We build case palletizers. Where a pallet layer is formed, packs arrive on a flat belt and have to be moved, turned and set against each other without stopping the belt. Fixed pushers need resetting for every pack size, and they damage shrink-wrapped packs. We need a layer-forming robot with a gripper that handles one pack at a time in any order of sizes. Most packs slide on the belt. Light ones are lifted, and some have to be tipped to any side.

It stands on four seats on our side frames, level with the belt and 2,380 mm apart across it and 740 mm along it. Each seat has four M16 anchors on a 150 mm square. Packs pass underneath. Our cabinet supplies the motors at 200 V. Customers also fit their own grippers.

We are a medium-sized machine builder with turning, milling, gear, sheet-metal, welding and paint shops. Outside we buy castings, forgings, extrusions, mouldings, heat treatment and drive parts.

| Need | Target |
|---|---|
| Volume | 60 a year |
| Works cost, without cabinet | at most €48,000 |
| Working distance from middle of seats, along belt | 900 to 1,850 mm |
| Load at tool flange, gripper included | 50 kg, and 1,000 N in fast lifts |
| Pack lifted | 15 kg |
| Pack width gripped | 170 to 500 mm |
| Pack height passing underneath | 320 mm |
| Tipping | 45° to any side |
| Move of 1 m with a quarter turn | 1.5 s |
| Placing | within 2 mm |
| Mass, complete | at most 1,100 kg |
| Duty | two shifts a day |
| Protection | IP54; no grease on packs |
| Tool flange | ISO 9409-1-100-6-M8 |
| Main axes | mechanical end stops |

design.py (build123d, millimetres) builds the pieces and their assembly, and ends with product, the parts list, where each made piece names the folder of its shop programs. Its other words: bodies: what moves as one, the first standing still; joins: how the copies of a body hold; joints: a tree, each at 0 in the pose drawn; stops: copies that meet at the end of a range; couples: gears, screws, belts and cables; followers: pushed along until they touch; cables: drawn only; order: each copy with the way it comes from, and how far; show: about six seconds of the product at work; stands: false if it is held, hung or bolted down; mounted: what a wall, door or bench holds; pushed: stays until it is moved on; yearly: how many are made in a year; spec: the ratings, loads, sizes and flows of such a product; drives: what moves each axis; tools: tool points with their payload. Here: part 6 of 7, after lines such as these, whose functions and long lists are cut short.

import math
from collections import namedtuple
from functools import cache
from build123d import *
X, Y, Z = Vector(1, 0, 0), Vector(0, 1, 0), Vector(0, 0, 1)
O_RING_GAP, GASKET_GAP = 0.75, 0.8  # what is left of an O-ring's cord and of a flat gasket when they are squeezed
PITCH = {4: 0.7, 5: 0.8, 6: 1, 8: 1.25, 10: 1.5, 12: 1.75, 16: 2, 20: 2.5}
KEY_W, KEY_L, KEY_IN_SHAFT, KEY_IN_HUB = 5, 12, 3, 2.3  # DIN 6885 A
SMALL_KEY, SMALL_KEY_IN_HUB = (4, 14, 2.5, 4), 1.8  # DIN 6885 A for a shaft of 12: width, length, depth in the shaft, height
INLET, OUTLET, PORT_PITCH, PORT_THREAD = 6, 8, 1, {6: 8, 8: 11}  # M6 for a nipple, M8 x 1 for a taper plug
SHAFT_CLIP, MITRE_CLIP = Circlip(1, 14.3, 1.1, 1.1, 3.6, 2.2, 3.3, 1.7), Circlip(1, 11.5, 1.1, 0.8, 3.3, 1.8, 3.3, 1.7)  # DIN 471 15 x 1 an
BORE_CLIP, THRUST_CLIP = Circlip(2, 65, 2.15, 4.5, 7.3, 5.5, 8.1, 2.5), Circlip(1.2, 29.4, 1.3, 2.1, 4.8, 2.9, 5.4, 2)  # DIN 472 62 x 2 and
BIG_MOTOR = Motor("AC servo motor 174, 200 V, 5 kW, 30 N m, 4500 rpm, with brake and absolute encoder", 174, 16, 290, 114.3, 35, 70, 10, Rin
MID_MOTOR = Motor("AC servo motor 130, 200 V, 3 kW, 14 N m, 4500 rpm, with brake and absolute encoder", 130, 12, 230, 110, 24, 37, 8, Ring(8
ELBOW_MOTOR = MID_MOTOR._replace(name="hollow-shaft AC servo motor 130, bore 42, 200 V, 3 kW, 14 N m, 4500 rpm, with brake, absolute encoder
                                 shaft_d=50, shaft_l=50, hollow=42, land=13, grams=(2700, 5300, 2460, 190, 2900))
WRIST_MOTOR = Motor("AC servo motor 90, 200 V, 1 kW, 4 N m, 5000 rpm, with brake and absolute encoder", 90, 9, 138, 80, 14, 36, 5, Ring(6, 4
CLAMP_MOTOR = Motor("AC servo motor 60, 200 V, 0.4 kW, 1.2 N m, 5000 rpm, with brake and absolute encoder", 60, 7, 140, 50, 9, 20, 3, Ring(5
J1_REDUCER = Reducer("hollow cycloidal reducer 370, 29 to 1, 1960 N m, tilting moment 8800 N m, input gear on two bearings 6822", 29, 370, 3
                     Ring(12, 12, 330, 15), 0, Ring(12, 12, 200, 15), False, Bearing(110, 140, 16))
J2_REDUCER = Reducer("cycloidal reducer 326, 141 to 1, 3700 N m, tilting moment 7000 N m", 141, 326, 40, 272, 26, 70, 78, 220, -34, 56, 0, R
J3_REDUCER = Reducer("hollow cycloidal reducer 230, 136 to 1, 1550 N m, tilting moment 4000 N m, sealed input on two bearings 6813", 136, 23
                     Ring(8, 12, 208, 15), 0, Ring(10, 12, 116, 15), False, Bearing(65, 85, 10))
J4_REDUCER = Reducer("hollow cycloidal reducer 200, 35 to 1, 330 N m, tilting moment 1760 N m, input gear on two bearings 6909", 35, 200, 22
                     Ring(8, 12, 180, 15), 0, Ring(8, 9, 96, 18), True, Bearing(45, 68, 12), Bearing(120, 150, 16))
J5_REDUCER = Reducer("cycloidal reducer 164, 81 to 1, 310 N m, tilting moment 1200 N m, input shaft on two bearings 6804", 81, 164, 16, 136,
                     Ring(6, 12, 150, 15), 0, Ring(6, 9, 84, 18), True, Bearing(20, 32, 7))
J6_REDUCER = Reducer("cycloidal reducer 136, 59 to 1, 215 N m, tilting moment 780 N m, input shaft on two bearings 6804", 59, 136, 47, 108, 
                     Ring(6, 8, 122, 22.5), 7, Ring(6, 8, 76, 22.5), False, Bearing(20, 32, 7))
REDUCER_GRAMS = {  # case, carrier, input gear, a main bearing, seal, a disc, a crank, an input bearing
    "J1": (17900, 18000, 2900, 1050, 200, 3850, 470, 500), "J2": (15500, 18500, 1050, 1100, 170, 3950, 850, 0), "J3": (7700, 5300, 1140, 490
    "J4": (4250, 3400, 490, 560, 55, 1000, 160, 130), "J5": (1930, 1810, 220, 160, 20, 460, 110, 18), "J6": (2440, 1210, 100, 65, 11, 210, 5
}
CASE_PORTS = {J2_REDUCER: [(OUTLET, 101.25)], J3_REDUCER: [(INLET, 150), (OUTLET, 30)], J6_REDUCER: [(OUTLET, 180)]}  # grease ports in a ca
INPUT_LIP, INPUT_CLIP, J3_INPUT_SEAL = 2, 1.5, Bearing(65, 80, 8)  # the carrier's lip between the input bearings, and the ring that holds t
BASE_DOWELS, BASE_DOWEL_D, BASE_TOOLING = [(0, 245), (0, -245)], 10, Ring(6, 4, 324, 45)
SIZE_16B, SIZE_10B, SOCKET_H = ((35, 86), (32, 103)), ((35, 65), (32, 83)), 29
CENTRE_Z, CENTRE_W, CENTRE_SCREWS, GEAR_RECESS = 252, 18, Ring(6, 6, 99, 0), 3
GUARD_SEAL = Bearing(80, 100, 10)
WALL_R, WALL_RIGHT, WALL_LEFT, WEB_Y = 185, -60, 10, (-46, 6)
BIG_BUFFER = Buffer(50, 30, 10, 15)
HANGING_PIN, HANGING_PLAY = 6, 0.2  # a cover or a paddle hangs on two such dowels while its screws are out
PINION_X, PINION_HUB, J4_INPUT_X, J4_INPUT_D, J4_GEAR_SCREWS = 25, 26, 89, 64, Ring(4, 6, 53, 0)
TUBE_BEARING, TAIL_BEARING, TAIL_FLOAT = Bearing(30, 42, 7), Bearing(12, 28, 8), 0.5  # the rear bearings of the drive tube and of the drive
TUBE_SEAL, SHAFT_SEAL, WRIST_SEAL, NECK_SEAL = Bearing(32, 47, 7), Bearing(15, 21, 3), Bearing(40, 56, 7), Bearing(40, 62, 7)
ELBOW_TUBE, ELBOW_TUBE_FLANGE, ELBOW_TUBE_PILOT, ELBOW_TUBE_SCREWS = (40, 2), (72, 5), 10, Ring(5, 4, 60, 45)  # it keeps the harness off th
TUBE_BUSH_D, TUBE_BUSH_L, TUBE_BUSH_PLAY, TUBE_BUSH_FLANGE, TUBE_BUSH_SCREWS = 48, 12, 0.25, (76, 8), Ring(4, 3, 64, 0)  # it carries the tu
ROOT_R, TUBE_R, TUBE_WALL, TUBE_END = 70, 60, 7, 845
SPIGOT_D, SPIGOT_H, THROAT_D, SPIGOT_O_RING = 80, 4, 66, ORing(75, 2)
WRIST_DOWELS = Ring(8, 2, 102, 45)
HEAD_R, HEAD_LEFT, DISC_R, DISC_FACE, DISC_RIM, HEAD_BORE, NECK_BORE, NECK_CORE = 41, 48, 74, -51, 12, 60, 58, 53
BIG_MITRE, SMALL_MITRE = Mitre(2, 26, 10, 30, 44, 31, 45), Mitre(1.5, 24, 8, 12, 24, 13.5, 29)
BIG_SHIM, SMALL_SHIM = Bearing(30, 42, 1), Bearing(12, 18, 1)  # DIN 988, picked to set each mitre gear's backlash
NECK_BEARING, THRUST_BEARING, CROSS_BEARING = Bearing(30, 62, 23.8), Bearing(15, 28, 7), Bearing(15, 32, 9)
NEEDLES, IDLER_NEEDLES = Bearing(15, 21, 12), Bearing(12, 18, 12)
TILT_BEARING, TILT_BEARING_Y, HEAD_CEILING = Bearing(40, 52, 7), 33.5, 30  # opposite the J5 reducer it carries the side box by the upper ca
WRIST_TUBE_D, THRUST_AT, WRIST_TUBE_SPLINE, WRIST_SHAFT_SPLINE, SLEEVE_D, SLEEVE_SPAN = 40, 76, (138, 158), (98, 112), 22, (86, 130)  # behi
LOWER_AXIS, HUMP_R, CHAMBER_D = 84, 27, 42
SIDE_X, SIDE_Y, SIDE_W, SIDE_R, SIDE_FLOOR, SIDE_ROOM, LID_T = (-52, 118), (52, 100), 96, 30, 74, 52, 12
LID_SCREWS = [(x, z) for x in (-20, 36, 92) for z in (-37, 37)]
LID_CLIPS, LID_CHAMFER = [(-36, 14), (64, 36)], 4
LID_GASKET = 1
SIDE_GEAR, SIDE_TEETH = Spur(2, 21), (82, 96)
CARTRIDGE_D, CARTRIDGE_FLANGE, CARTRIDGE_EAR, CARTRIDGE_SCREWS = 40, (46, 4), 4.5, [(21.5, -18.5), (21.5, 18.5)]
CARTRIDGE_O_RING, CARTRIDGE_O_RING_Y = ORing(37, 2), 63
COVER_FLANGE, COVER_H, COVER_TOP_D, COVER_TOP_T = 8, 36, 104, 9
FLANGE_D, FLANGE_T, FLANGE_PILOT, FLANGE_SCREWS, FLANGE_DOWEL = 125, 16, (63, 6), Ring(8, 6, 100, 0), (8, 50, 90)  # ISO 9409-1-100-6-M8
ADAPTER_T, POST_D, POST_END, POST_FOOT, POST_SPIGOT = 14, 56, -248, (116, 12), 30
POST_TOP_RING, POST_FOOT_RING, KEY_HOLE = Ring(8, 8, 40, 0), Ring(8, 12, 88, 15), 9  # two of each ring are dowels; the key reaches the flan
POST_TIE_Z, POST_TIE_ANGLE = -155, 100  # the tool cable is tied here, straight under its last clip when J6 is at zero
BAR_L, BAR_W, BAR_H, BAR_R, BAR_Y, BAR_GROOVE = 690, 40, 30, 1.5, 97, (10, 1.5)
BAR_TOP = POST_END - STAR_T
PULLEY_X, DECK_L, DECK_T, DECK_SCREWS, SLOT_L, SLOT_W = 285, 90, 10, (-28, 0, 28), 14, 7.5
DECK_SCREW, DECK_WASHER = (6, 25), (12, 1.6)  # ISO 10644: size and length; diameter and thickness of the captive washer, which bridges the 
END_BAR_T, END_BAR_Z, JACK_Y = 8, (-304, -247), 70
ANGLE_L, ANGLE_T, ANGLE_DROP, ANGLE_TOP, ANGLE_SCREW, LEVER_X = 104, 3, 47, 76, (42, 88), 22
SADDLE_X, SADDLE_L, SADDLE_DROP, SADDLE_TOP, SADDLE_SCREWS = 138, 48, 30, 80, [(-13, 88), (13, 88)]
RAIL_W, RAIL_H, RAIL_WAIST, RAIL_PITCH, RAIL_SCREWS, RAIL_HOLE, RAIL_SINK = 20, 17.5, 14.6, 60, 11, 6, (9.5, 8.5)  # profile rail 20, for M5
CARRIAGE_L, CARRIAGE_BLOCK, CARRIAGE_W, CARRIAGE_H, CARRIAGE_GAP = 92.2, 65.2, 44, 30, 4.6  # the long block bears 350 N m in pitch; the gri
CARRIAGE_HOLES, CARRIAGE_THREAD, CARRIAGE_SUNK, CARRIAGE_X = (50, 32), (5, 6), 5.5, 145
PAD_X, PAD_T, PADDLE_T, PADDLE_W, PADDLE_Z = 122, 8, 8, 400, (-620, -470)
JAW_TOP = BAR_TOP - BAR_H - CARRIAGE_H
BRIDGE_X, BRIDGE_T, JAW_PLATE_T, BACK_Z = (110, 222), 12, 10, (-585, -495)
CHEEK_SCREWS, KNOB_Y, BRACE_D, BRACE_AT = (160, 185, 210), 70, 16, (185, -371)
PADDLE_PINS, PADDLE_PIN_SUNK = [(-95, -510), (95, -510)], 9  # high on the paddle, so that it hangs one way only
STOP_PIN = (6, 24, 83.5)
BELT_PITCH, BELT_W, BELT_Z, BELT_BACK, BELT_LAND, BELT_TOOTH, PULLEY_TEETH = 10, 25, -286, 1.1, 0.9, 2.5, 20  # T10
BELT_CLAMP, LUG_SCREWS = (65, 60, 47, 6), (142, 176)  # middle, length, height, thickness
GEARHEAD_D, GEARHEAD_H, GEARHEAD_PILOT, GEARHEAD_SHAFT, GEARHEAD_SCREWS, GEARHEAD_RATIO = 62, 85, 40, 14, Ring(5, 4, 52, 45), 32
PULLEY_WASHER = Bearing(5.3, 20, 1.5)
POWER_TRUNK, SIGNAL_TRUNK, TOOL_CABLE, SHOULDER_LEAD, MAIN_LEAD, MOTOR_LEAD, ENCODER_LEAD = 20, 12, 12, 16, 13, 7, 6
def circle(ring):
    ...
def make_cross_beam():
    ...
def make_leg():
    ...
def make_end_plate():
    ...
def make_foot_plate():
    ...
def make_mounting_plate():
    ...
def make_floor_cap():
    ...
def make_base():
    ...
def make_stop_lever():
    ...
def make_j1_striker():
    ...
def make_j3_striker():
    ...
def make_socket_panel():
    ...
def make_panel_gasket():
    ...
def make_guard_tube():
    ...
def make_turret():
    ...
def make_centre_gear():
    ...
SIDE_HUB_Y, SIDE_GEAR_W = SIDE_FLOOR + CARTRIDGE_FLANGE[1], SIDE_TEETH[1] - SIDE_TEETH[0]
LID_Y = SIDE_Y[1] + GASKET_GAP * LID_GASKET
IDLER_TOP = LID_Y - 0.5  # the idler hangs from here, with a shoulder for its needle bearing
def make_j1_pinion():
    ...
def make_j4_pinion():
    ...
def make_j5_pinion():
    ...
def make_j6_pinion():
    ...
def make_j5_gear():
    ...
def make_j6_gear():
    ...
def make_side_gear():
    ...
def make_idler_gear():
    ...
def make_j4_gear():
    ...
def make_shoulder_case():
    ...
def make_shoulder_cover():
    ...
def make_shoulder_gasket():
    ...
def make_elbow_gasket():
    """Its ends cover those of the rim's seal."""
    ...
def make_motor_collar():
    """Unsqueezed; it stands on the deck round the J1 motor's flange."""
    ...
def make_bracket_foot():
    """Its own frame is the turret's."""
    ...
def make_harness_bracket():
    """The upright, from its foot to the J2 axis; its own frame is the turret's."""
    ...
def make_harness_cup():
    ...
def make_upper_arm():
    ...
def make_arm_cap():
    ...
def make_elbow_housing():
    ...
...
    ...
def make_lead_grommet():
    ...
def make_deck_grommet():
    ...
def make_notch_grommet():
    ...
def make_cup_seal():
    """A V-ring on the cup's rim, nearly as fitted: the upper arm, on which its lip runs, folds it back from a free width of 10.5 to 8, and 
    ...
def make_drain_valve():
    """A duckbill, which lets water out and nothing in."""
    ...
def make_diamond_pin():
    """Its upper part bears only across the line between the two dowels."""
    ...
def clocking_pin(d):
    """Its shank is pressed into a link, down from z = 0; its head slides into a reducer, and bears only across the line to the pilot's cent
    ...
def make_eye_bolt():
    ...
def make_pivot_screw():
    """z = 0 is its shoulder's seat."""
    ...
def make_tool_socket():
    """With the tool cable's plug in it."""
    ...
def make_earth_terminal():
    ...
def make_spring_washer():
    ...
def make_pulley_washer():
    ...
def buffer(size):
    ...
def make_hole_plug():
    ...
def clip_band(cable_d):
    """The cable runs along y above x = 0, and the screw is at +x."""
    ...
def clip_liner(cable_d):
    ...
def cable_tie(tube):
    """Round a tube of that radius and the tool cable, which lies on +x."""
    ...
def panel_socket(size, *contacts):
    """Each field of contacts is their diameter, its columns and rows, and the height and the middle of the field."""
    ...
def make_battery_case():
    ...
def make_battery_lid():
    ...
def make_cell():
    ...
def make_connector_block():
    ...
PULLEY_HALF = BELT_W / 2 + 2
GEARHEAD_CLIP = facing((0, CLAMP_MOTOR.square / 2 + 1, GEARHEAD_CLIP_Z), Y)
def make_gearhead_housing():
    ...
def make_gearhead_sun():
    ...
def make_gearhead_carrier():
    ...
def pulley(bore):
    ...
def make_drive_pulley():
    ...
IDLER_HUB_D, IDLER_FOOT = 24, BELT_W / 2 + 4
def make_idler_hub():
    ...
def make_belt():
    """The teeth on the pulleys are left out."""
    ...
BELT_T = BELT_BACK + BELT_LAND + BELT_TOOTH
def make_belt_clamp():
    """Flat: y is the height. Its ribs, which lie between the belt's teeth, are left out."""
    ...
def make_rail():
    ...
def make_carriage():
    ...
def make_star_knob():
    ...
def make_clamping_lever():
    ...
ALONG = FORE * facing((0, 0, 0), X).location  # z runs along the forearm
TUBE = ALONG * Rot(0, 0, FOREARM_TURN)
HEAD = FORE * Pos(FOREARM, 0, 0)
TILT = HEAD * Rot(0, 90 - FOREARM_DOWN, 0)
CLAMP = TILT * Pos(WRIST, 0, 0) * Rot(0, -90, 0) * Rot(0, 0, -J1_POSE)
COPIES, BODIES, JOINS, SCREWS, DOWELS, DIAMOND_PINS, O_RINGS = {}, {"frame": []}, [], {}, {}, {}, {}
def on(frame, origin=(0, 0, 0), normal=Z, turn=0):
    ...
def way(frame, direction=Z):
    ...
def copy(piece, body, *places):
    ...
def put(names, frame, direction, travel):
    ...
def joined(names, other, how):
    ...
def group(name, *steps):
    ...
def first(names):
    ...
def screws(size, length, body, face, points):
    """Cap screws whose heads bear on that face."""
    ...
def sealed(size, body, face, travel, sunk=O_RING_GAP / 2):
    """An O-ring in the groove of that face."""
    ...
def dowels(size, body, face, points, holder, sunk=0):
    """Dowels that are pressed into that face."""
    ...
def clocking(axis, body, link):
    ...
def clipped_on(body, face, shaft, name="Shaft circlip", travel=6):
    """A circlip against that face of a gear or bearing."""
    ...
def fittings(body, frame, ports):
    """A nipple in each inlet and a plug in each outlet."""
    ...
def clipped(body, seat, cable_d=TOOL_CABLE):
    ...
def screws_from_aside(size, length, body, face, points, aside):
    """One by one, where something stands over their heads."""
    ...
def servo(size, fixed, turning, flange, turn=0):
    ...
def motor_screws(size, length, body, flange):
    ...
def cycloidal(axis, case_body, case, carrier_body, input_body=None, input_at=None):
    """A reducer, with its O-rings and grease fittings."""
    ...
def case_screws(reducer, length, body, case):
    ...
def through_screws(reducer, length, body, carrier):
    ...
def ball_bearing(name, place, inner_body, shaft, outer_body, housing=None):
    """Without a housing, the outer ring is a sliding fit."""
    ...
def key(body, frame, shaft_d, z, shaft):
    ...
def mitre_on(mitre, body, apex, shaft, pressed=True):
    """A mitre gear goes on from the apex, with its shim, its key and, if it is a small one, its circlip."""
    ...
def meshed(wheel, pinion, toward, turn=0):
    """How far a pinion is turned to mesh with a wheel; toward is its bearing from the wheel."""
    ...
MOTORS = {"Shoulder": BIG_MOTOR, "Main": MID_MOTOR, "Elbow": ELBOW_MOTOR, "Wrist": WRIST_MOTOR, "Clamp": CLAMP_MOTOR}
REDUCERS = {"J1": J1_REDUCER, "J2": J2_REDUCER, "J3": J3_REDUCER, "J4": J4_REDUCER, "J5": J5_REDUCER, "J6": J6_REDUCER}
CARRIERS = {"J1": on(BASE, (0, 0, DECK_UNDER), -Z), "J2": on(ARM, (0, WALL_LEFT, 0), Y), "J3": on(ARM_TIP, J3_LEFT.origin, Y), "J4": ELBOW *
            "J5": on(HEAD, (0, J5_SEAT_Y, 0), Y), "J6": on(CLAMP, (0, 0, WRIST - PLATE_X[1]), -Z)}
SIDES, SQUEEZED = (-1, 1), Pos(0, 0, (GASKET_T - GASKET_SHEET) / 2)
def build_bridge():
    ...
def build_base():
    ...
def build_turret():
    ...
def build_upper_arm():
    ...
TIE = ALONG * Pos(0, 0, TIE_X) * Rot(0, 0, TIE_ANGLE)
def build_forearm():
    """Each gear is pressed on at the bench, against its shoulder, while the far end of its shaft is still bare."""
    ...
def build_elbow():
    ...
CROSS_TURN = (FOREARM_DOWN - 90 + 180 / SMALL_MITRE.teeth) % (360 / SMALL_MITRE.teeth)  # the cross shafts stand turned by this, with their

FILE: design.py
def cross_drive(k, body, x):
    """A cross shaft in its cartridge, with its mitre gear and its spur gear. Two screws free it."""
    seat, shaft, cartridge = on(TILT, (x, 0, 0), Y, 180 * (k - 1)), f"Cross shaft-{k}", f"Cartridge-{k}"
    axis = on(TILT, (x, 0, 0), Y, CROSS_TURN)
    return [group(f"{body} cartridge", first(copy("Cross shaft", body, axis)),
                  put(ball_bearing("Cross bearing", axis * Pos(0, 0, SMALL_SHOULDER), body, shaft, "tilt", cartridge), axis, -Z, 30),
                  put(copy("Cartridge", "tilt", seat * Pos(0, 0, SMALL_SHOULDER)), axis, Z, 70), sealed(CARTRIDGE_O_RING, "tilt", on(seat, (0, 0, CARTRIDGE_O_RING_Y), -Z), 56, sunk=0),
                  put(ball_bearing("Cross bearing", axis * Pos(0, 0, CROSS_COLLAR[1]), body, shaft, "tilt", cartridge), axis, Z, 30),
                  *mitre_on(SMALL_MITRE, body, axis, shaft), put(copy("Spacer ring", body, axis * Pos(0, 0, SIDE_HUB_Y)), axis, Z, 22), key(body, axis, CROSS_BEARING.bore, CROSS_KEY, shaft),
                  put(joined(copy("Side gear", body, axis * Pos(0, 0, SIDE_TEETH[0])), shaft, "press"), axis, Z, 20), clipped_on(body, axis * Pos(0, 0, SIDE_TEETH[1]), shaft)),
            put([f"@{body} cartridge"], axis, Z, 95), screws(4, 12, "tilt", seat * Pos(0, 0, SIDE_HUB_Y), CARTRIDGE_SCREWS) | {"travel": 36}]


def wrist_input():
    """The wrist's two shafts, one inside the other."""
    apex, tube, shaft = on(HEAD, normal=-X), "Wrist tube-1", "Wrist shaft-1"
    return [
        group("wrist shaft", first(copy("Wrist shaft", "drive shaft", apex)), put(ball_bearing("Thrust bearing", apex * Pos(0, 0, THRUST_AT), "drive shaft", shaft, "drive tube"), apex, -Z, 75),
              clipped_on("drive shaft", on(apex, (0, 0, THRUST_AT), -Z), shaft, travel=68)),
        group("wrist input", first(copy("Wrist tube", "drive tube", apex)),
              put(joined(copy("Shaft seal", "drive tube", on(apex, (0, 0, NEEDLE_END), -Z)), tube, "press"), apex, -Z, 18),
              put(joined(copy("Shaft needle bearing", "drive tube", apex * Pos(0, 0, BIG_MITRE.front + 0.5)), tube, "press"), apex, -Z, 15),
              put(ball_bearing("Neck bearing", apex * Pos(0, 0, BIG_SHOULDER), "drive tube", tube, "forearm", "Wrist housing-1"), apex, -Z, 42),
              put(["@wrist shaft"], apex, Z, 150), clipped_on("drive tube", apex * Pos(0, 0, THRUST_END), tube, "Thrust circlip", 78),
              put(joined(copy("Spline sleeve", "drive shaft", apex), shaft, "glue"), apex, Z, 75),
              *mitre_on(BIG_MITRE, "drive tube", apex, tube), *mitre_on(SMALL_MITRE, "drive shaft", apex, shaft))]


LID = on(TILT, (0, LID_Y, 0), Y)
LID_CLIP_SEATS = [LID * Pos(x, y, LID_T) * Rot(0, 0, 90) for x, y in LID_CLIPS]


def build_wrist():
    """The wrist is a unit of its own: it is built and shimmed at the bench, and comes off the forearm by eight screws."""
    j5, j5_carrier, j6, apex = on(TILT, (0, J5_SEAT_Y, 0), Y), CARRIERS["J5"], TILT * J6_SEAT.location, on(HEAD, normal=-X)
    idler, cover, flange = on(TILT, (LOWER_AXIS / 2, 0, 0), Y, meshed(SIDE_GEAR, SIDE_GEAR, 0, CROSS_TURN)), on(j5, normal=-Z), on(CLAMP, normal=-Z)
    j5_turn, j6_turn, rear = 180 / BIG_MITRE.teeth, 180 / SMALL_MITRE.teeth - CROSS_TURN, apex * Pos(0, 0, -NECK_START)
    inputs, upper, lower = wrist_input(), cross_drive(1, "upper cross shaft", 0), cross_drive(2, "lower cross shaft", LOWER_AXIS)
    return [
        *inputs, upper[0], lower[0],
        group("J5 drive", *cycloidal("J5", "tilt", j5, "forearm", "J5 input", j5_carrier * Rot(0, 0, j5_turn)),
              *mitre_on(BIG_MITRE, "J5 input", on(HEAD, normal=-Y, turn=-j5_turn), "J5 reducer input gear-1")),
        group("J6 drive", *cycloidal("J6", "tilt", j6, "clamp", "J6 input", j6 * Rot(0, 0, j6_turn)),
              *mitre_on(SMALL_MITRE, "J6 input", on(TILT, (LOWER_AXIS, 0, 0), X, j6_turn), "J6 reducer input gear-1", pressed=False)),
        group("idler", first(copy("Idler gear", "idler", on(idler, (0, 0, IDLER_TOP), -Z))),
              put(joined(copy("Idler needle bearing", "idler", idler * Pos(0, 0, SIDE_TEETH[0] + 1)), "Idler gear-1", "press"), idler, Z, 20)),
        group("tool flange", first(copy("Tool flange", "clamp", flange)), clocking("J6", "clamp", "Tool flange-1"),
              put(joined(copy("Flange dowel", "clamp", flange * Pos(*FLANGE_PIN, -8)), "Tool flange-1", "press"), flange, Z, 12)),
        group("wrist", first(copy("Wrist housing", "forearm", HEAD)), clocking("J5", "forearm", "Wrist housing-1"),
              put(["@wrist input"], apex, Z, 170), clipped_on("forearm", apex * Pos(0, 0, NECK_CLIP), "Wrist housing-1", "Bore circlip", 110),
              put(joined(copy("Neck seal", "forearm", on(apex, (0, 0, NECK_SEAL_AT + NECK_SEAL.width), -Z)), "Wrist housing-1", "press"), apex, Z, 110), *fittings("forearm", HEAD, [HEAD_PORT]),
              dowels(WRIST_DOWELS.size, "forearm", rear, NECK_DOWELS, "Wrist housing-1"),
              put(joined(copy("Tilt bearing", "forearm", on(HEAD, (0, TILT_BEARING_Y, 0), Y)), "Wrist housing-1", "press"), HEAD, Y, 18),
              put(joined(copy("Wrist seal", "forearm", on(HEAD, (0, HEAD_LEFT, 0), -Y)), "Wrist housing-1", "press"), HEAD, Y, 10), put(copy("Tilt housing", "tilt", TILT), TILT, X, 180),
              put(["@J5 drive"], TILT, -Y, 60), through_screws(J5_REDUCER, 50, "forearm", j5_carrier), put(copy("Wrist cover", "tilt", cover), cover, Z, 20),
              screws(6, 35, "tilt", cover * Pos(0, 0, COVER_FLANGE), circle(J5_REDUCER.case)), *fittings("tilt", cover, [COVER_PORT]), *upper[1:], *lower[1:],
              put(joined(copy("Idler pin", "tilt", idler * Pos(0, 0, SIDE_FLOOR - IDLER_PIN_SUNK)), "Tilt housing-1", "press"), idler, Z, 45),
              put(["@idler"], idler, Z, 30), put(copy("Lid gasket", "tilt", LID * Pos(0, 0, (SIDE_Y[1] - LID_Y - LID_GASKET) / 2)), LID, Z, 10),
              put(copy("Side lid", "tilt", LID), LID, Z, 10), screws(5, 16, "tilt", LID * Pos(0, 0, LID_T - 6), LID_SCREWS),
              *fittings("tilt", LID, LID_PORTS), *fittings("tilt", TILT, [J6_PORT]), *[step for seat in LID_CLIP_SEATS for step in clipped("tilt", seat)],
              put(["@J6 drive"], TILT, X, 20), case_screws(J6_REDUCER, 50, "tilt", j6), put(["@tool flange"], flange, Z, 12),
              screws(6, 16, "clamp", flange * Pos(0, 0, -7), circle(J6_REDUCER.carrier))),
        sealed(SPIGOT_O_RING, "forearm", ALONG * Pos(0, 0, TUBE_END - SPIGOT_H), 70, sunk=O_RING_GAP / 2), put(["@wrist"], ALONG, Z, 70),
        *screws_from_aside(6, 30, "forearm", on(TUBE, (0, 0, POCKET_Z[1]), -Z), POCKET_SCREWS, 30),
        {"put": joined(copy("Cable tie", "forearm", TIE), "Forearm-1", "tie"), "in_place": "tied"}]


HALVES = [CLAMP, CLAMP * Rot(0, 0, 180)]
GEARHEAD = CLAMP * Pos(PULLEY_X, 0, BAR_TOP + DECK_T)
CLAMP_PLUGS = -90  # they look to +y
CLAMP_FLANGE = on(GEARHEAD, (0, 0, GEARHEAD_H), -Z, CLAMP_PLUGS)
POST_TIE, CLAMP_CLIP = CLAMP * Pos(0, 0, POST_TIE_Z) * Rot(0, 0, POST_TIE_ANGLE), GEARHEAD * GEARHEAD_CLIP.location * Rot(0, 0, -90)
JAWS = ("right jaw", "left jaw")


def frame_side(k):
    half, bar = HALVES[k], f"Frame bar-{k + 1}"
    rail, carriages = on(half, (0, BAR_Y, BAR_TOP - BAR_H), -Z), [f"Carriage-{2 * k + 1}", f"Carriage-{2 * k + 2}"]
    heads, covered = rail * Pos(0, 0, RAIL_H - RAIL_SINK[1]), [p for p in RAIL_HOLES if abs(abs(p[0]) - CARRIAGE_X) < CARRIAGE_L / 2 + 4]
    aside = {name: [round(v * side * 2 * RAIL_PITCH, 3) for v in way(half, X)] for name, side in zip(carriages, (1, -1))}
    return [group(f"side {k + 1}", first(copy("Frame bar", "clamp", half * Pos(0, BAR_Y, BAR_MID))),
                  put(joined(copy("Stop pin", "clamp", *[on(half, (side * STOP_X, STOP_PIN[2], BAR_TOP - BAR_H + 10), -Z) for side in SIDES]), bar, "press"), half, -Z, 12),
                  put([*copy("Rail", "clamp", rail), *copy("Carriage", JAWS[k], rail * Pos(CARRIAGE_X, 0)), *copy("Carriage", JAWS[1 - k], rail * Pos(-CARRIAGE_X, 0))], half, -Z, 20),
                  screws(5, 20, "clamp", heads, [p for p in RAIL_HOLES if p not in covered]), screws(5, 20, "clamp", heads, covered) | {"aside": aside})]


def jaw(k):
    half, body = HALVES[k], JAWS[k]
    back, under = on(half, (BACK_X, 0, 0), X), on(half, (0, 0, JAW_TOP - BRIDGE_T), -Z)
    steps = [group(f"{body} bridge", first(copy("Jaw bridge", body, half)), put(copy("Belt lug", body, on(half, (0, LUG_Y0 + JAW_PLATE_T, 0), -Y)), half, Z, 10),
                   screws(5, 20, body, under, [(x, -y) for x, y in LUG_FEET])),
             put([f"@{body} bridge"], half, -Z, 70), screws(CARRIAGE_THREAD[0], 12, body, under * Pos(0, 0, -CARRIAGE_SUNK), CARRIAGE_SCREWS)]
    for side in SIDES:
        outside = on(half, (0, side * (JAW_W / 2 + JAW_PLATE_T), 0), Y * side)
        steps += [put(copy("Jaw cheek", body, on(half, (0, side * JAW_W / 2 + JAW_PLATE_T * (side > 0), 0), -Y)), outside, Z, 10), screws(6, 20, body, outside, [(x, -side * z) for x, z in CHEEK_TOP_SCREWS])]
    steps += [put(copy("Jaw brace", body, on(half, (BRACE_AT[0], 0, BRACE_AT[1]), Y)), half, X, 60)]
    steps += [screws(6, 20, body, on(half, (BRACE_AT[0], side * (JAW_W / 2 + JAW_PLATE_T), BRACE_AT[1]), Y * side), [(0, 0)]) for side in SIDES]
    steps += [group(f"{body} back", first(copy("Jaw back", body, back)), dowels(HANGING_PIN, body, on(back, normal=-Z), [(y, -z) for y, z in PADDLE_PINS], f"Jaw back-{k + 1}", PADDLE_PIN_SUNK)),
              put([f"@{body} back"], half, -X, 15)]
    steps += [screws(5, 20, body, on(half, (0, side * (JAW_W / 2 + JAW_PLATE_T), 0), Y * side), [(x, -side * z) for x, z in BACK_SCREWS]) for side in SIDES]
    return steps + [put(copy("Paddle", body, back * Pos(0, 0, -PADDLE_T)), half, -X, 10), put(copy("Star knob", body, *[back * Pos(y, z, JAW_PLATE_T) for y, z in KNOBS]), half, X, 18),
                    put(joined(copy("Grip pad", body, back * Pos(0, 0, -PADDLE_T - PAD_T)), f"Paddle-{k + 1}", "glue"), half, -X, 10)]


def belt_clamp(k):
    plate = on(HALVES[k], (0, LUG_Y0, 0), -Y)
    return [put(copy("Belt clamp", JAWS[k], plate), plate, Z, 8), screws(5, 20, JAWS[k], plate * Pos(0, 0, BELT_T + BELT_CLAMP[3]), CLAMP_SCREWS)]


def build_clamp():
    decks, star, idler = [half * Pos(PULLEY_X, 0, BAR_TOP) for half in HALVES], CLAMP * Pos(0, 0, POST_END), HALVES[1] * Pos(PULLEY_X, 0, BELT_Z)
    ends, angles = [on(half, (BAR_L / 2, 0, 0), X) for half in HALVES], [on(half, (0, FRAME_W / 2 + ANGLE_T, BAR_MID), Y) for half in HALVES]
    washer, saddles = on(CLAMP, (PULLEY_X, 0, BELT_Z - PULLEY_HALF), -Z), [CLAMP * Pos(side * SADDLE_X, 0) for side in SIDES]
    return [
        *frame_side(0), *frame_side(1),
        group("clamp drive", first(copy("Motor plate", "clamp", decks[0])),
              put([*copy("Gearhead housing", "clamp", GEARHEAD), *copy("Gearhead carrier", "drive pulley", GEARHEAD),
                   *joined(copy("Gearhead sun", "clamp rotor", GEARHEAD), "Clamp motor rotor-1", "press")], CLAMP, Z, 50),
              screws(5, 16, "clamp", on(decks[0], normal=-Z), circle(GEARHEAD_SCREWS)),
              put(copy("Drive pulley", "drive pulley", CLAMP * Pos(PULLEY_X, 0, BELT_Z)), CLAMP, -Z, 25), put(copy("Pulley washer", "drive pulley", washer), washer, Z, 5),
              screws(5, 12, "drive pulley", washer * Pos(0, 0, PULLEY_WASHER.width), [(0, 0)]),
              put(servo("Clamp", "clamp", "clamp rotor", CLAMP_FLANGE, -CLAMP_PLUGS), CLAMP, Z, 25), motor_screws("Clamp", 16, "clamp", CLAMP_FLANGE), *clipped("clamp", CLAMP_CLIP)),
        group("clamp idler", first(copy("Idler plate", "clamp", decks[1])), put(copy("Idler hub", "clamp", idler) + copy("Idler pulley", "idler pulley", idler), CLAMP, -Z, 10),
              screws(12, 70, "clamp", on(idler, (0, 0, -IDLER_FOOT), -Z), [(0, 0)]), put(copy("Idler nut", "clamp", decks[1] * Pos(0, 0, DECK_T)), CLAMP, Z, 12)),
        group("clamp frame", first(copy("Star plate", "clamp", CLAMP)), put(["@side 1"], CLAMP, -Z, 10), put(["@side 2"], CLAMP, -Z, 10), screws(8, 30, "clamp", star, STAR_SCREWS),
              put(["@clamp drive"], CLAMP, Z, 45), put(["@clamp idler"], CLAMP, Z, 55),
              *[put(copy("Washer screw", "clamp", *[deck * Pos(x, y, DECK_T) for x, y in DECK_HOLES]), deck, Z, DECK_SCREW[1] + 2) for deck in decks],
              {"put": copy("Belt", "clamp", CLAMP * Pos(0, 0, BELT_Z)), "in_place": "wound"},  # laid over both pulleys while the idler plate is slid in, then tightened by the jack screws
              *[step for end in ends for step in (put(copy("End bar", "clamp", end), end, Z, 10), screws(6, 20, "clamp", end * Pos(0, 0, END_BAR_T), END_BAR_SCREWS),
                                                  screws(5, 35, "clamp", end * Pos(0, 0, END_BAR_T), JACK_SCREWS))],
              *jaw(0), *belt_clamp(0), *jaw(1), *belt_clamp(1), put(copy("Lever angle", "clamp", *HALVES), CLAMP, Z, 50), screws(6, 12, "clamp", star * Pos(0, 0, ANGLE_T), ANGLE_SCREWS),
              put(copy("Bar saddle", "clamp", *saddles), CLAMP, Z, 35), *[screws(6, 12, "clamp", saddle * Pos(0, 0, BAR_TOP + ANGLE_T), SADDLE_SCREWS) for saddle in saddles],
              *[put(copy("Clamping lever", "clamp", *[angle * Pos(side * LEVER_X, 0) * Rot(0, 0, 90) for side in SIDES]), angle, Z, 14) for angle in angles]),
        group("tool post", first(copy("Tool post", "clamp", CLAMP)), dowels(POST_TOP_RING.size, "clamp", CLAMP * Pos(0, 0, POST_TOP), POST_TOP_DOWELS, "Tool post-1")),
        group("clamp", first(["@clamp frame"]), dowels(POST_FOOT_RING.size, "clamp", star, POST_FOOT_DOWELS, "Star plate-1"), put(["@tool post"], CLAMP, Z, 15),
              screws(8, 25, "clamp", star * Pos(0, 0, POST_FOOT[1]), POST_FOOT_SCREWS), put(copy("Tool adapter", "clamp", CLAMP), CLAMP, Z, 15),
              screws(8, 25, "clamp", CLAMP * Pos(0, 0, FLANGE_PILOT[1] - 10), POST_TOP_SCREWS)),
        put(["@clamp"], CLAMP, -Z, 15), *screws_from_aside(8, 25, "clamp", on(CLAMP, (0, 0, -ADAPTER_T), -Z), circle(FLANGE_SCREWS), 60),
        {"put": joined(copy("Post tie", "clamp", POST_TIE), "Tool post-1", "tie"), "in_place": "tied"}]


ORDER = [*build_bridge(), *build_base(), *build_turret(), *build_upper_arm(), *build_forearm(), *build_elbow(), *build_wrist(), *build_clamp()]


def placed(name, piece):
    return [place * piece for place in COPIES[name]]


if __name__ == "__main__":
    assembly = Compound(children=[
        *placed("Foot plate", make_foot_plate()),  # Foot plate
        *placed("Leg", make_leg()),  # Leg
        *placed("Cross beam", make_cross_beam()),  # Cross beam
        *placed("End plate", make_end_plate()),  # End plate
        *placed("Mounting plate", make_mounting_plate()),  # Mounting plate
        *placed("Base dowel", dowel(BASE_DOWEL_D, 40)),  # Base dowel
        *placed("Diamond pin", make_diamond_pin()),  # Diamond pin
        *placed("Guard tube", make_guard_tube()),  # Guard tube
        *placed("Base", make_base()),  # Base
        *placed("Earth terminal", make_earth_terminal()),  # Earth terminal
        *placed("Spring washer", make_spring_washer()),  # Spring washer
        *placed("Eye bolt", make_eye_bolt()),  # Eye bolt
        *placed("Stop lever", make_stop_lever()),  # Stop lever
        *placed("Pivot screw", make_pivot_screw()),  # Pivot screw
        *placed("Panel gasket", make_panel_gasket()),  # Panel gasket

        *placed("Socket panel", make_socket_panel()),  # Socket panel
        *placed("Motor socket", panel_socket(SIZE_16B, (6, 2, 2, 64, 0), (2.5, 2, 1, 10, 0))),  # Motor socket
        *placed("Trunk socket", panel_socket(SIZE_16B, (6, 2, 2, 32, -18), (2.5, 4, 4, 32, 16))),  # Trunk socket
        *placed("Signal socket", panel_socket(SIZE_10B, (1.6, 6, 7, 48, 0))),  # Signal socket
        *placed("Battery case", make_battery_case()),  # Battery case
        *placed("Cell", make_cell()),  # Cell
        *placed("Battery lid", make_battery_lid()),  # Battery lid
        *placed("J1 reducer case", reducer_case(J1_REDUCER)),  # J1 reducer case
        *placed("J1 reducer carrier", reducer_carrier(J1_REDUCER)),  # J1 reducer carrier
        *placed("J1 reducer input gear", flanged_input(J1_REDUCER, J1_INPUT_Z, J1_REDUCER.input_d, CENTRE_SCREWS)),  # J1 reducer input gear
        *placed("J1 reducer main bearing", main_bearing(J1_REDUCER)),  # J1 reducer main bearing
        *placed("J1 reducer input bearing", input_bearing(J1_REDUCER)),  # J1 reducer input bearing
        *placed("J1 reducer seal", reducer_seal(J1_REDUCER)),  # J1 reducer seal
        *placed("J1 reducer rear disc", cycloid_disc(J1_REDUCER, 1)),  # J1 reducer rear disc
        *placed("J1 reducer front disc", cycloid_disc(J1_REDUCER, -1)),  # J1 reducer front disc
        *placed("J1 reducer crank", reducer_crank(J1_REDUCER)),  # J1 reducer crank
        *placed("Centre gear", make_centre_gear()),  # Centre gear
        *placed("Turret", make_turret()),  # Turret
        *placed("Guard seal", lip_seal(*GUARD_SEAL)),  # Guard seal
        *placed("Grease nipple", make_grease_nipple()),  # Grease nipple
        *placed("Grease plug", make_grease_plug()),  # Grease plug
        *placed("Floor cap", make_floor_cap()),  # Floor cap
        *placed("Buffer", buffer(BIG_BUFFER)),  # Buffer
        *placed("J1 striker", make_j1_striker()),  # J1 striker
        *placed("J3 striker", make_j3_striker()),  # J3 striker
        *placed("Drain valve", make_drain_valve()),  # Drain valve
        *placed("Deck grommet", make_deck_grommet()),  # Deck grommet
        *placed("Motor collar", make_motor_collar()),  # Motor collar
        *placed("J2 reducer case", reducer_case(J2_REDUCER)),  # J2 reducer case
        *placed("J2 reducer carrier", reducer_carrier(J2_REDUCER)),  # J2 reducer carrier
        *placed("J2 reducer main bearing", main_bearing(J2_REDUCER)),  # J2 reducer main bearing
        *placed("J2 reducer seal", reducer_seal(J2_REDUCER)),  # J2 reducer seal
        *placed("J2 reducer rear disc", cycloid_disc(J2_REDUCER, 1)),  # J2 reducer rear disc
        *placed("J2 reducer front disc", cycloid_disc(J2_REDUCER, -1)),  # J2 reducer front disc
        *placed("J2 reducer crank", reducer_crank(J2_REDUCER)),  # J2 reducer crank
        *placed("Shoulder case", make_shoulder_case()),  # Shoulder case
        *placed("Lead grommet", make_lead_grommet()),  # Lead grommet
        *placed("Main motor housing", motor_housing(MID_MOTOR)),  # Main motor housing
        *placed("Main motor stator", motor_stator(MID_MOTOR)),  # Main motor stator
        *placed("Main motor rotor", motor_rotor(MID_MOTOR)),  # Main motor rotor
        *placed("Main motor bearing", motor_bearing(MID_MOTOR)),  # Main motor bearing
        *placed("Main motor brake", motor_brake(MID_MOTOR)),  # Main motor brake
        *placed("Main motor encoder cap", encoder_cap(MID_MOTOR)),  # Main motor encoder cap
        *placed("Main motor encoder board", encoder_board(MID_MOTOR)),  # Main motor encoder board
        *placed("J1 pinion", make_j1_pinion()),  # J1 pinion
        *placed("Set screw", make_set_screw()),  # Set screw
        *placed("Shoulder motor housing", motor_housing(BIG_MOTOR)),  # Shoulder motor housing
        *placed("Shoulder motor stator", motor_stator(BIG_MOTOR)),  # Shoulder motor stator
        *placed("Shoulder motor rotor", motor_rotor(BIG_MOTOR)),  # Shoulder motor rotor
        *placed("Shoulder motor bearing", motor_bearing(BIG_MOTOR)),  # Shoulder motor bearing
        *placed("Shoulder motor brake", motor_brake(BIG_MOTOR)),  # Shoulder motor brake
        *placed("Shoulder motor encoder cap", encoder_cap(BIG_MOTOR)),  # Shoulder motor encoder cap
        *placed("Shoulder motor encoder board", encoder_board(BIG_MOTOR)),  # Shoulder motor encoder board
        *placed("J2 reducer input gear", keyed_input(J2_REDUCER, BIG_MOTOR, WALL_RIGHT + BIG_MOTOR.shaft_l - WALL_LEFT)),  # J2 reducer input gear
        *placed("Shoulder gasket", make_shoulder_gasket()),  # Shoulder gasket
        *placed("Shoulder cover", make_shoulder_cover()),  # Shoulder cover
        *placed("Upper arm", make_upper_arm()),  # Upper arm
        *placed("Hole plug", make_hole_plug()),  # Hole plug
        *placed("Bracket foot", make_bracket_foot()),  # Bracket foot
        *placed("Harness bracket", make_harness_bracket()),  # Harness bracket
        *placed("Harness cup", make_harness_cup()),  # Harness cup
        *placed("Notch grommet", make_notch_grommet()),  # Notch grommet
        *placed("Cup seal", make_cup_seal()),  # Cup seal
        *placed("Clip band 20", clip_band(POWER_TRUNK)),  # Clip band 20
        *placed("Clip liner 20", clip_liner(POWER_TRUNK)),  # Clip liner 20
        *placed("Clip band 12", clip_band(TOOL_CABLE)),  # Clip band 12
        *placed("Clip liner 12", clip_liner(TOOL_CABLE)),  # Clip liner 12
        *placed("Arm cap", make_arm_cap()),  # Arm cap
        *placed("Drive shaft", make_drive_shaft()),  # Drive shaft
        *placed("Parallel key", parallel_key(KEY_W, KEY_L, KEY_IN_SHAFT, KEY_W)),  # Parallel key
        *placed("Small key", parallel_key(*SMALL_KEY)),  # Small key
        *placed("Tail bearing inner ring", inner_ring(TAIL_BEARING)),  # Tail bearing inner ring
        *placed("Tail bearing outer ring", outer_ring(TAIL_BEARING)),  # Tail bearing outer ring
        *placed("Small mitre gear", mitre_gear(SMALL_MITRE)),  # Small mitre gear
        *placed("Shaft circlip", circlip(SHAFT_CLIP, 1)),  # Shaft circlip
        *placed("J4 reducer case", reducer_case(J4_REDUCER)),  # J4 reducer case
        *placed("J4 reducer carrier", reducer_carrier(J4_REDUCER)),  # J4 reducer carrier
        *placed("J4 reducer input gear", flanged_input(J4_REDUCER, J4_INPUT_Z, J4_INPUT_D, J4_GEAR_SCREWS)),  # J4 reducer input gear
        *placed("J4 reducer main bearing", main_bearing(J4_REDUCER)),  # J4 reducer main bearing
        *placed("J4 reducer input bearing", input_bearing(J4_REDUCER)),  # J4 reducer input bearing
        *placed("J4 reducer seal", reducer_seal(J4_REDUCER)),  # J4 reducer seal
        *placed("J4 reducer rear disc", cycloid_disc(J4_REDUCER, 1)),  # J4 reducer rear disc
        *placed("J4 reducer front disc", cycloid_disc(J4_REDUCER, -1)),  # J4 reducer front disc
        *placed("J4 reducer crank", reducer_crank(J4_REDUCER)),  # J4 reducer crank
        *placed("Forearm", make_forearm()),  # Forearm
        *placed("Tube seal", lip_seal(*TUBE_SEAL)),  # Tube seal
        *placed("J4 gear", make_j4_gear()),  # J4 gear
        *placed("Drive tube", make_drive_tube()),  # Drive tube
        *placed("Steady bush", make_steady_bush()),  # Steady bush
        *placed("Spring pin", make_spring_pin()),  # Spring pin
        *placed("Shaft seal", lip_seal(*SHAFT_SEAL)),  # Shaft seal
        *placed("Gear spacer", make_gear_spacer()),  # Gear spacer
        *placed("Wrist tube", make_wrist_tube()),  # Wrist tube
        *placed("Wrist shaft", make_wrist_shaft()),  # Wrist shaft
        *placed("Spline sleeve", make_spline_sleeve()),  # Spline sleeve
        *placed("Thrust bearing inner ring", inner_ring(THRUST_BEARING)),  # Thrust bearing inner ring
        *placed("Thrust bearing outer ring", outer_ring(THRUST_BEARING)),  # Thrust bearing outer ring
        *placed("Thrust circlip", circlip(THRUST_CLIP, -1)),  # Thrust circlip
        *placed("Shaft needle bearing", needle_cup(NEEDLES)),  # Shaft needle bearing
        *placed("Neck bearing inner ring", inner_ring(NECK_BEARING)),  # Neck bearing inner ring
        *placed("Neck bearing outer ring", outer_ring(NECK_BEARING)),  # Neck bearing outer ring
        *placed("Large mitre gear", mitre_gear(BIG_MITRE)),  # Large mitre gear
        *placed("Large shim", shim(BIG_SHIM)),  # Large shim
        *placed("Small shim", shim(SMALL_SHIM)),  # Small shim
        *placed("Mitre circlip", circlip(MITRE_CLIP, 1)),  # Mitre circlip
        *placed("Wrist housing", make_wrist_housing()),  # Wrist housing
        *placed("Bore circlip", circlip(BORE_CLIP, -1)),  # Bore circlip
        *placed("Neck seal", lip_seal(*NECK_SEAL)),  # Neck seal
        *placed("Tube bearing inner ring", inner_ring(TUBE_BEARING)),  # Tube bearing inner ring
        *placed("Tube bearing outer ring", outer_ring(TUBE_BEARING)),  # Tube bearing outer ring
        *placed("J5 gear", make_j5_gear()),  # J5 gear
        *placed("J6 gear", make_j6_gear()),  # J6 gear
        *placed("J3 reducer case", reducer_case(J3_REDUCER)),  # J3 reducer case
        *placed("J3 reducer carrier", reducer_carrier(J3_REDUCER)),  # J3 reducer carrier
        *placed("J3 reducer main bearing", main_bearing(J3_REDUCER)),  # J3 reducer main bearing
        *placed("J3 reducer input bearing", input_bearing(J3_REDUCER)),  # J3 reducer input bearing
        *placed("J3 reducer seal", reducer_seal(J3_REDUCER)),  # J3 reducer seal
        *placed("J3 reducer input seal", free_seal(*J3_INPUT_SEAL)),  # J3 reducer input seal
        *placed("J3 reducer rear disc", cycloid_disc(J3_REDUCER, 1)),  # J3 reducer rear disc
        *placed("J3 reducer front disc", cycloid_disc(J3_REDUCER, -1)),  # J3 reducer front disc
        *placed("J3 reducer crank", reducer_crank(J3_REDUCER)),  # J3 reducer crank
        *placed("Elbow housing", make_elbow_housing()),  # Elbow housing
        *placed("Rim seal", make_rim_seal()),  # Rim seal
        *placed("Tool socket", make_tool_socket()),  # Tool socket
        *placed("Wrist motor housing", motor_housing(WRIST_MOTOR)),  # Wrist motor housing
        *placed("Wrist motor stator", motor_stator(WRIST_MOTOR)),  # Wrist motor stator
        *placed("Wrist motor rotor", motor_rotor(WRIST_MOTOR)),  # Wrist motor rotor
        *placed("Wrist motor bearing", motor_bearing(WRIST_MOTOR)),  # Wrist motor bearing
        *placed("Wrist motor brake", motor_brake(WRIST_MOTOR)),  # Wrist motor brake
        *placed("Wrist motor encoder cap", encoder_cap(WRIST_MOTOR)),  # Wrist motor encoder cap
        *placed("Wrist motor encoder board", encoder_board(WRIST_MOTOR)),  # Wrist motor encoder board
        *placed("J4 pinion", make_j4_pinion()),  # J4 pinion
        *placed("J5 pinion", make_j5_pinion()),  # J5 pinion
        *placed("J6 pinion", make_j6_pinion()),  # J6 pinion
        *placed("Connector block", make_connector_block()),  # Connector block
        *placed("J3 reducer input gear", make_j3_input()),  # J3 reducer input gear
        *placed("Elbow tube", make_elbow_tube()),  # Elbow tube
        *placed("Tube bush", make_tube_bush()),  # Tube bush
        *placed("Elbow motor housing", motor_housing(ELBOW_MOTOR)),  # Elbow motor housing
        *placed("Elbow motor stator", motor_stator(ELBOW_MOTOR)),  # Elbow motor stator
        *placed("Elbow motor rotor", motor_rotor(ELBOW_MOTOR)),  # Elbow motor rotor
        *placed("Elbow motor bearing", motor_bearing(ELBOW_MOTOR)),  # Elbow motor bearing
        *placed("Elbow motor brake", motor_brake(ELBOW_MOTOR)),  # Elbow motor brake
        *placed("Elbow motor encoder cap", encoder_cap(ELBOW_MOTOR)),  # Elbow motor encoder cap
        *placed("Elbow motor encoder board", encoder_board(ELBOW_MOTOR)),  # Elbow motor encoder board
        *placed("Elbow gasket", make_elbow_gasket()),  # Elbow gasket
        *placed("Elbow cover", make_elbow_cover()),  # Elbow cover
        *placed("Cable tie", cable_tie(TUBE_R + 2)),  # Cable tie
        *placed("Tilt bearing", make_tilt_bearing()),  # Tilt bearing
        *placed("Wrist seal", lip_seal(*WRIST_SEAL)),  # Wrist seal
        *placed("Tilt housing", make_tilt_housing()),  # Tilt housing
        *placed("J5 reducer case", reducer_case(J5_REDUCER)),  # J5 reducer case
        *placed("J5 reducer carrier", reducer_carrier(J5_REDUCER)),  # J5 reducer carrier
        *placed("J5 reducer input gear", make_j5_input()),  # J5 reducer input gear
        *placed("J5 reducer main bearing", main_bearing(J5_REDUCER)),  # J5 reducer main bearing
        *placed("J5 reducer input bearing", input_bearing(J5_REDUCER)),  # J5 reducer input bearing
        *placed("J5 reducer seal", reducer_seal(J5_REDUCER)),  # J5 reducer seal
        *placed("J5 reducer rear disc", cycloid_disc(J5_REDUCER, 1)),  # J5 reducer rear disc
        *placed("J5 reducer front disc", cycloid_disc(J5_REDUCER, -1)),  # J5 reducer front disc
        *placed("J5 reducer crank", reducer_crank(J5_REDUCER)),  # J5 reducer crank
        *placed("Wrist cover", make_wrist_cover()),  # Wrist cover
        *placed("Cross shaft", make_cross_shaft()),  # Cross shaft
        *placed("Cross bearing inner ring", inner_ring(CROSS_BEARING)),  # Cross bearing inner ring
        *placed("Cross bearing outer ring", outer_ring(CROSS_BEARING)),  # Cross bearing outer ring
        *placed("Cartridge", make_cartridge()),  # Cartridge
        *placed("Spacer ring", make_spacer_ring()),  # Spacer ring
        *placed("Side gear", make_side_gear()),  # Side gear
        *placed("Idler pin", dowel(*IDLER_PIN)),  # Idler pin
        *placed("Idler gear", make_idler_gear()),  # Idler gear
        *placed("Idler needle bearing", needle_cup(IDLER_NEEDLES)),  # Idler needle bearing
        *placed("Lid gasket", make_lid_gasket()),  # Lid gasket
        *placed("Side lid", make_side_lid()),  # Side lid
        *placed("J6 reducer case", reducer_case(J6_REDUCER)),  # J6 reducer case
        *placed("J6 reducer carrier", reducer_carrier(J6_REDUCER)),  # J6 reducer carrier
        *placed("J6 reducer input gear", make_j6_input()),  # J6 reducer input gear
        *placed("J6 reducer main bearing", main_bearing(J6_REDUCER)),  # J6 reducer main bearing
        *placed("J6 reducer input bearing", input_bearing(J6_REDUCER)),  # J6 reducer input bearing
        *placed("J6 reducer seal", reducer_seal(J6_REDUCER)),  # J6 reducer seal
        *placed("J6 reducer rear disc", cycloid_disc(J6_REDUCER, 1)),  # J6 reducer rear disc
        *placed("J6 reducer front disc", cycloid_disc(J6_REDUCER, -1)),  # J6 reducer front disc
        *placed("J6 reducer crank", reducer_crank(J6_REDUCER)),  # J6 reducer crank
        *placed("Tool flange", make_tool_flange()),  # Tool flange
        *placed("Flange dowel", dowel(FLANGE_DOWEL[0], 16)),  # Flange dowel
        *placed("Frame bar", make_frame_bar()),  # Frame bar
        *placed("Stop pin", dowel(*STOP_PIN[:2])),  # Stop pin
        *placed("Rail", make_rail()),  # Rail
        *placed("Carriage", make_carriage()),  # Carriage
        *placed("Motor plate", make_motor_plate()),  # Motor plate
        *placed("Gearhead housing", make_gearhead_housing()),  # Gearhead housing
        *placed("Gearhead carrier", make_gearhead_carrier()),  # Gearhead carrier
        *placed("Gearhead sun", make_gearhead_sun()),  # Gearhead sun
        *placed("Drive pulley", make_drive_pulley()),  # Drive pulley
        *placed("Pulley washer", make_pulley_washer()),  # Pulley washer
        *placed("Clamp motor housing", motor_housing(CLAMP_MOTOR)),  # Clamp motor housing
        *placed("Clamp motor stator", motor_stator(CLAMP_MOTOR)),  # Clamp motor stator
        *placed("Clamp motor rotor", motor_rotor(CLAMP_MOTOR)),  # Clamp motor rotor
        *placed("Clamp motor bearing", motor_bearing(CLAMP_MOTOR)),  # Clamp motor bearing
        *placed("Clamp motor brake", motor_brake(CLAMP_MOTOR)),  # Clamp motor brake
        *placed("Clamp motor encoder cap", encoder_cap(CLAMP_MOTOR)),  # Clamp motor encoder cap
        *placed("Clamp motor encoder board", encoder_board(CLAMP_MOTOR)),  # Clamp motor encoder board
        *placed("Idler plate", make_idler_plate()),  # Idler plate
        *placed("Idler hub", make_idler_hub()),  # Idler hub
        *placed("Idler pulley", pulley(IDLER_HUB_D + 0.06)),  # Idler pulley
        *placed("Idler nut", make_idler_nut()),  # Idler nut
        *placed("Washer screw", make_washer_screw()),  # Washer screw
        *placed("Star plate", make_star_plate()),  # Star plate
        *placed("Belt", make_belt()),  # Belt
        *placed("End bar", make_end_bar()),  # End bar
        *placed("Jaw bridge", make_jaw_bridge()),  # Jaw bridge
        *placed("Belt lug", make_belt_lug()),  # Belt lug
        *placed("Jaw cheek", make_jaw_cheek()),  # Jaw cheek
        *placed("Jaw brace", make_jaw_brace()),  # Jaw brace
        *placed("Jaw back", make_jaw_back()),  # Jaw back
        *placed("Paddle", make_paddle()),  # Paddle
        *placed("Star knob", make_star_knob()),  # Star knob
        *placed("Grip pad", make_grip_pad()),  # Grip pad
        *placed("Belt clamp", make_belt_clamp()),  # Belt clamp
        *placed("Lever angle", make_lever_angle()),  # Lever angle
        *placed("Bar saddle", make_bar_saddle()),  # Bar saddle
        *placed("Clamping lever", make_clamping_lever()),  # Clamping lever
        *placed("Tool post", make_tool_post()),  # Tool post
        *placed("Post tie", cable_tie(POST_D / 2)),  # Post tie
        *placed("Tool adapter", make_tool_adapter()),  # Tool adapter
        *placed("O-ring 9x1.5", o_ring(9, 1.5)),  # O-ring 9x1.5
        *placed("O-ring 37x2", o_ring(37, 2)),  # O-ring 37x2
        *placed("O-ring 50x2", o_ring(50, 2)),  # O-ring 50x2
        *placed("O-ring 75x2", o_ring(75, 2)),  # O-ring 75x2
        *placed("O-ring 77x2", o_ring(77, 2)),  # O-ring 77x2
        *placed("O-ring 82x1.5", o_ring(82, 1.5)),  # O-ring 82x1.5
        *placed("O-ring 96x2", o_ring(96, 2)),  # O-ring 96x2
        *placed("O-ring 100x2", o_ring(100, 2)),  # O-ring 100x2
        *placed("O-ring 108x2", o_ring(108, 2)),  # O-ring 108x2
        *placed("O-ring 110x1.5", o_ring(110, 1.5)),  # O-ring 110x1.5
        *placed("O-ring 118x2", o_ring(118, 2)),  # O-ring 118x2
        *placed("O-ring 138x1.5", o_ring(138, 1.5)),  # O-ring 138x1.5
        *placed("O-ring 164x2", o_ring(164, 2)),  # O-ring 164x2
        *placed("O-ring 192x2", o_ring(192, 2)),  # O-ring 192x2
        *placed("O-ring 276x2", o_ring(276, 2)),  # O-ring 276x2
        *placed("O-ring 294x2", o_ring(294, 2)),  # O-ring 294x2
        *placed("Dowel 6x16", dowel(6, 16)),  # Dowel 6x16
        *placed("Dowel 8x20", dowel(8, 20)),  # Dowel 8x20
        *placed("Diamond pin 6x16", clocking_pin(6)),  # Diamond pin 6x16
        *placed("Diamond pin 8x20", clocking_pin(8)),  # Diamond pin 8x20
        *placed("Diamond pin 10x24", clocking_pin(10)),  # Diamond pin 10x24
        *placed("Diamond pin 12x28", clocking_pin(12)),  # Diamond pin 12x28
        *placed("Screw M4x8", cap_screw(4, 8)),  # Screw M4x8
        *placed("Screw M4x12", cap_screw(4, 12)),  # Screw M4x12
        *placed("Screw M4x16", cap_screw(4, 16)),  # Screw M4x16
        *placed("Screw M4x20", cap_screw(4, 20)),  # Screw M4x20
        *placed("Screw M5x10", cap_screw(5, 10)),  # Screw M5x10
        *placed("Screw M5x12", cap_screw(5, 12)),  # Screw M5x12
        *placed("Screw M5x16", cap_screw(5, 16)),  # Screw M5x16
        *placed("Screw M5x20", cap_screw(5, 20)),  # Screw M5x20
        *placed("Screw M5x35", cap_screw(5, 35)),  # Screw M5x35
        *placed("Screw M6x12", cap_screw(6, 12)),  # Screw M6x12
        *placed("Screw M6x16", cap_screw(6, 16)),  # Screw M6x16
        *placed("Screw M6x20", cap_screw(6, 20)),  # Screw M6x20
        *placed("Screw M6x25", cap_screw(6, 25)),  # Screw M6x25
        *placed("Screw M6x30", cap_screw(6, 30)),  # Screw M6x30
        *placed("Screw M6x35", cap_screw(6, 35)),  # Screw M6x35
        *placed("Screw M6x50", cap_screw(6, 50)),  # Screw M6x50
        *placed("Screw M8x20", cap_screw(8, 20)),  # Screw M8x20
        *placed("Screw M8x25", cap_screw(8, 25)),  # Screw M8x25
        *placed("Screw M8x30", cap_screw(8, 30)),  # Screw M8x30
        *placed("Screw M8x35", cap_screw(8, 35)),  # Screw M8x35
        *placed("Screw M8x40", cap_screw(8, 40)),  # Screw M8x40
        *placed("Screw M8x50", cap_screw(8, 50)),  # Screw M8x50
        *placed("Screw M8x90", cap_screw(8, 90)),  # Screw M8x90
        *placed("Screw M10x35", cap_screw(10, 35)),  # Screw M10x35
        *placed("Screw M12x35", cap_screw(12, 35)),  # Screw M12x35
        *placed("Screw M12x40", cap_screw(12, 40)),  # Screw M12x40
        *placed("Screw M12x45", cap_screw(12, 45)),  # Screw M12x45
        *placed("Screw M12x50", cap_screw(12, 50)),  # Screw M12x50
        *placed("Screw M12x70", cap_screw(12, 70)),  # Screw M12x70
        *placed("Screw M20x60", cap_screw(20, 60)),  # Screw M20x60
    ])


YELLOW, BLACK, GREY = "#f2d500 paint", "black paint", "#45424a paint"
STEEL, IRON, DUCTILE, CAST_ALLOY, ALLOY, GEAR_STEEL = "mild steel S235", "cast iron", "ductile iron", "aluminium A356", "aluminium 6061-T6", "case-hardening steel 16MnCr5"
MADE = [
    (STEEL, GREY, ["Cross beam", "Leg", "End plate", "Foot plate", "Mounting plate", "Floor cap"]),
    (IRON, BLACK, ["Base"]),
    (DUCTILE, YELLOW, ["Turret", "Upper arm", "Wrist housing", "Tilt housing"]),
    (CAST_ALLOY, YELLOW, ["Shoulder case", "Shoulder cover", "Elbow housing", "Elbow cover", "Forearm"]),
    (STEEL, BLACK, ["Socket panel"]),
    ("structural steel S355", BLACK, ["Stop lever"]),
    ("structural steel S355", "blackened steel", ["J1 striker", "J3 striker"]),
    (STEEL, YELLOW, ["Bracket foot", "Harness bracket", "Arm cap"]),
    (ALLOY, YELLOW, ["Harness cup", "Side lid"]),
    (ALLOY, BLACK, ["Wrist cover"]),
    (GEAR_STEEL, "bright steel", ["Centre gear", "J1 pinion", "J4 pinion", "J5 pinion", "J6 pinion", "J4 gear", "J5 gear", "J6 gear", "Side gear", "Idler gear",
                                  "Wrist tube", "Wrist shaft"]),
    ("steel C45", "bright steel", ["Guard tube", "Drive tube", "Drive shaft", "Gear spacer", "Spline sleeve", "Cross shaft", "Cartridge", "Tool flange"]),
    (STEEL, "zinc steel", ["Elbow tube"]),
    ("acetal (POM)", "white plastic", ["Tube bush"]),
    (ALLOY, "aluminium", ["Tool adapter", "Tool post", "Star plate", "Frame bar", "End bar", "Motor plate", "Idler plate", "Jaw bridge", "Jaw cheek", "Jaw brace", "Jaw back", "Paddle", "Belt lug"]),
    ("aluminium 5052-H32", "aluminium", ["Lever angle", "Bar saddle"]),
    ("rubber NBR", "black rubber", ["Lid gasket", "Panel gasket", "Grip pad"]),
    ("foam", "black rubber", ["Motor collar", "Shoulder gasket", "Elbow gasket"]),
]


def bought(name, material, finish, grams, **more):
    return {"bought": name, "material": material, "finish": finish, "grams": grams, **more}


def thread(male, size, start, end, pitch=None):
    return {"male": male, "d": size, "pitch": pitch or PITCH[size], "from": [round(v, 3) for v in start], "to": [round(v, 3) for v in end]}


def threads(size, points, z0, z1):
    return [thread(False, size, (x, y, z0), (x, y, z1)) for x, y in points]


def motor_pieces(size):
    motor = MOTORS[size]
    parts = [("housing", "aluminium", BLACK), ("stator", "electrical steel", "copper"), ("rotor", "steel", "bright steel"), ("bearing", "bearing steel", "bright steel"),
             ("brake", "steel", "zinc steel"), ("encoder cap", "PA6-GF30", "#d8281e plastic"), ("encoder board", "FR4", "green plastic")]
    pieces = {f"{size} motor {part}": bought(motor.name, material, finish, grams) for (part, material, finish), grams in zip(parts, (*motor.grams, 70, 12))}
    if motor.hollow:
        pieces[f"{size} motor encoder cap"] = bought(motor.name, "aluminium", "#d8281e paint", 360, threads=threads(TUBE_BUSH_SCREWS.size, circle(TUBE_BUSH_SCREWS), -motor.length, TUBE_BUSH_L - 2 - motor.length))
    elif motor.key > KEY_W:
        pieces[f"{size} motor rotor"]["threads"] = threads(6, [(0, 0)], motor.shaft_l, motor.shaft_l - 15)
    return pieces


def reducer_pieces(axis):
    reducer = REDUCERS[axis]
    case, carrier, gear, bearing, seal, disc, crank, small_bearing = REDUCER_GRAMS[axis]
    parts = [("case", BLACK, case), ("carrier", "blackened steel", carrier), ("input gear", "bright steel", gear), ("main bearing", "bright steel", bearing),
             ("rear disc", "ground steel", disc), ("front disc", "ground steel", disc), ("crank", "bright steel", crank)]
    pieces = {f"{axis} reducer {part}": bought(reducer.name, "steel", finish, grams) for part, finish, grams in parts}
    pieces[f"{axis} reducer seal"] = bought(reducer.name, "rubber NBR", "black rubber", seal)
    if reducer.inputs:
        pieces[f"{axis} reducer input bearing"] = bought(reducer.name, "steel", "bright steel", small_bearing)
    if reducer is J3_REDUCER:
        pieces[f"{axis} reducer input seal"] = bought(reducer.name, "rubber FKM", "black rubber", 20)
    if reducer in CASE_PORTS:
        pieces[f"{axis} reducer case"]["threads"] = [thread(False, size, seat.origin, seat.offset(-PORT_THREAD[size]).origin, PORT_PITCH) for seat, size, _ in case_ports(reducer)]
    if not reducer.through:
        pieces[f"{axis} reducer carrier"]["threads"] = threads(reducer.carrier.size, carrier_screws(reducer), reducer.out, reducer.out - carrier_thread(reducer))
    if reducer is J3_REDUCER:
        pieces[f"{axis} reducer carrier"]["threads"] += threads(ELBOW_TUBE_SCREWS.size, circle(ELBOW_TUBE_SCREWS), reducer.out, reducer.out - ELBOW_TUBE_PILOT + 1)
    for driven, face, ring in ((J1_REDUCER, J1_INPUT_Z, CENTRE_SCREWS), (J4_REDUCER, J4_INPUT_Z, J4_GEAR_SCREWS)):
        if reducer is driven:
            pieces[f"{axis} reducer input gear"]["threads"] = threads(ring.size, circle(ring), face, face + 2.5 * ring.size)
    return pieces


def seal_piece(seal, grams):
    return bought(f"rotary shaft seal {seal.bore} x {seal.outside} x {seal.width}, type A, nbr", "rubber NBR", "black rubber", grams)


GEARHEAD_NAME, RAIL_NAME = f"planetary gearbox 62, {GEARHEAD_RATIO} to 1, 40 N m, radial load 2000 N", f"profile rail 20, {BAR_L} long, with two long carriages, 21.2 kN, pitching moment 350 N m"
IDLER_NAME, BATTERY_NAME = "idler pulley T10, 20 teeth, 25 mm belt, with two ball bearings", "sealed battery case for four D cells, 6 V, with contacts, 1 A fuse and blocking diode"
DIAMOND_GRAMS = {6: 3.1, 8: 6.9, 10: 13, 12: 22}
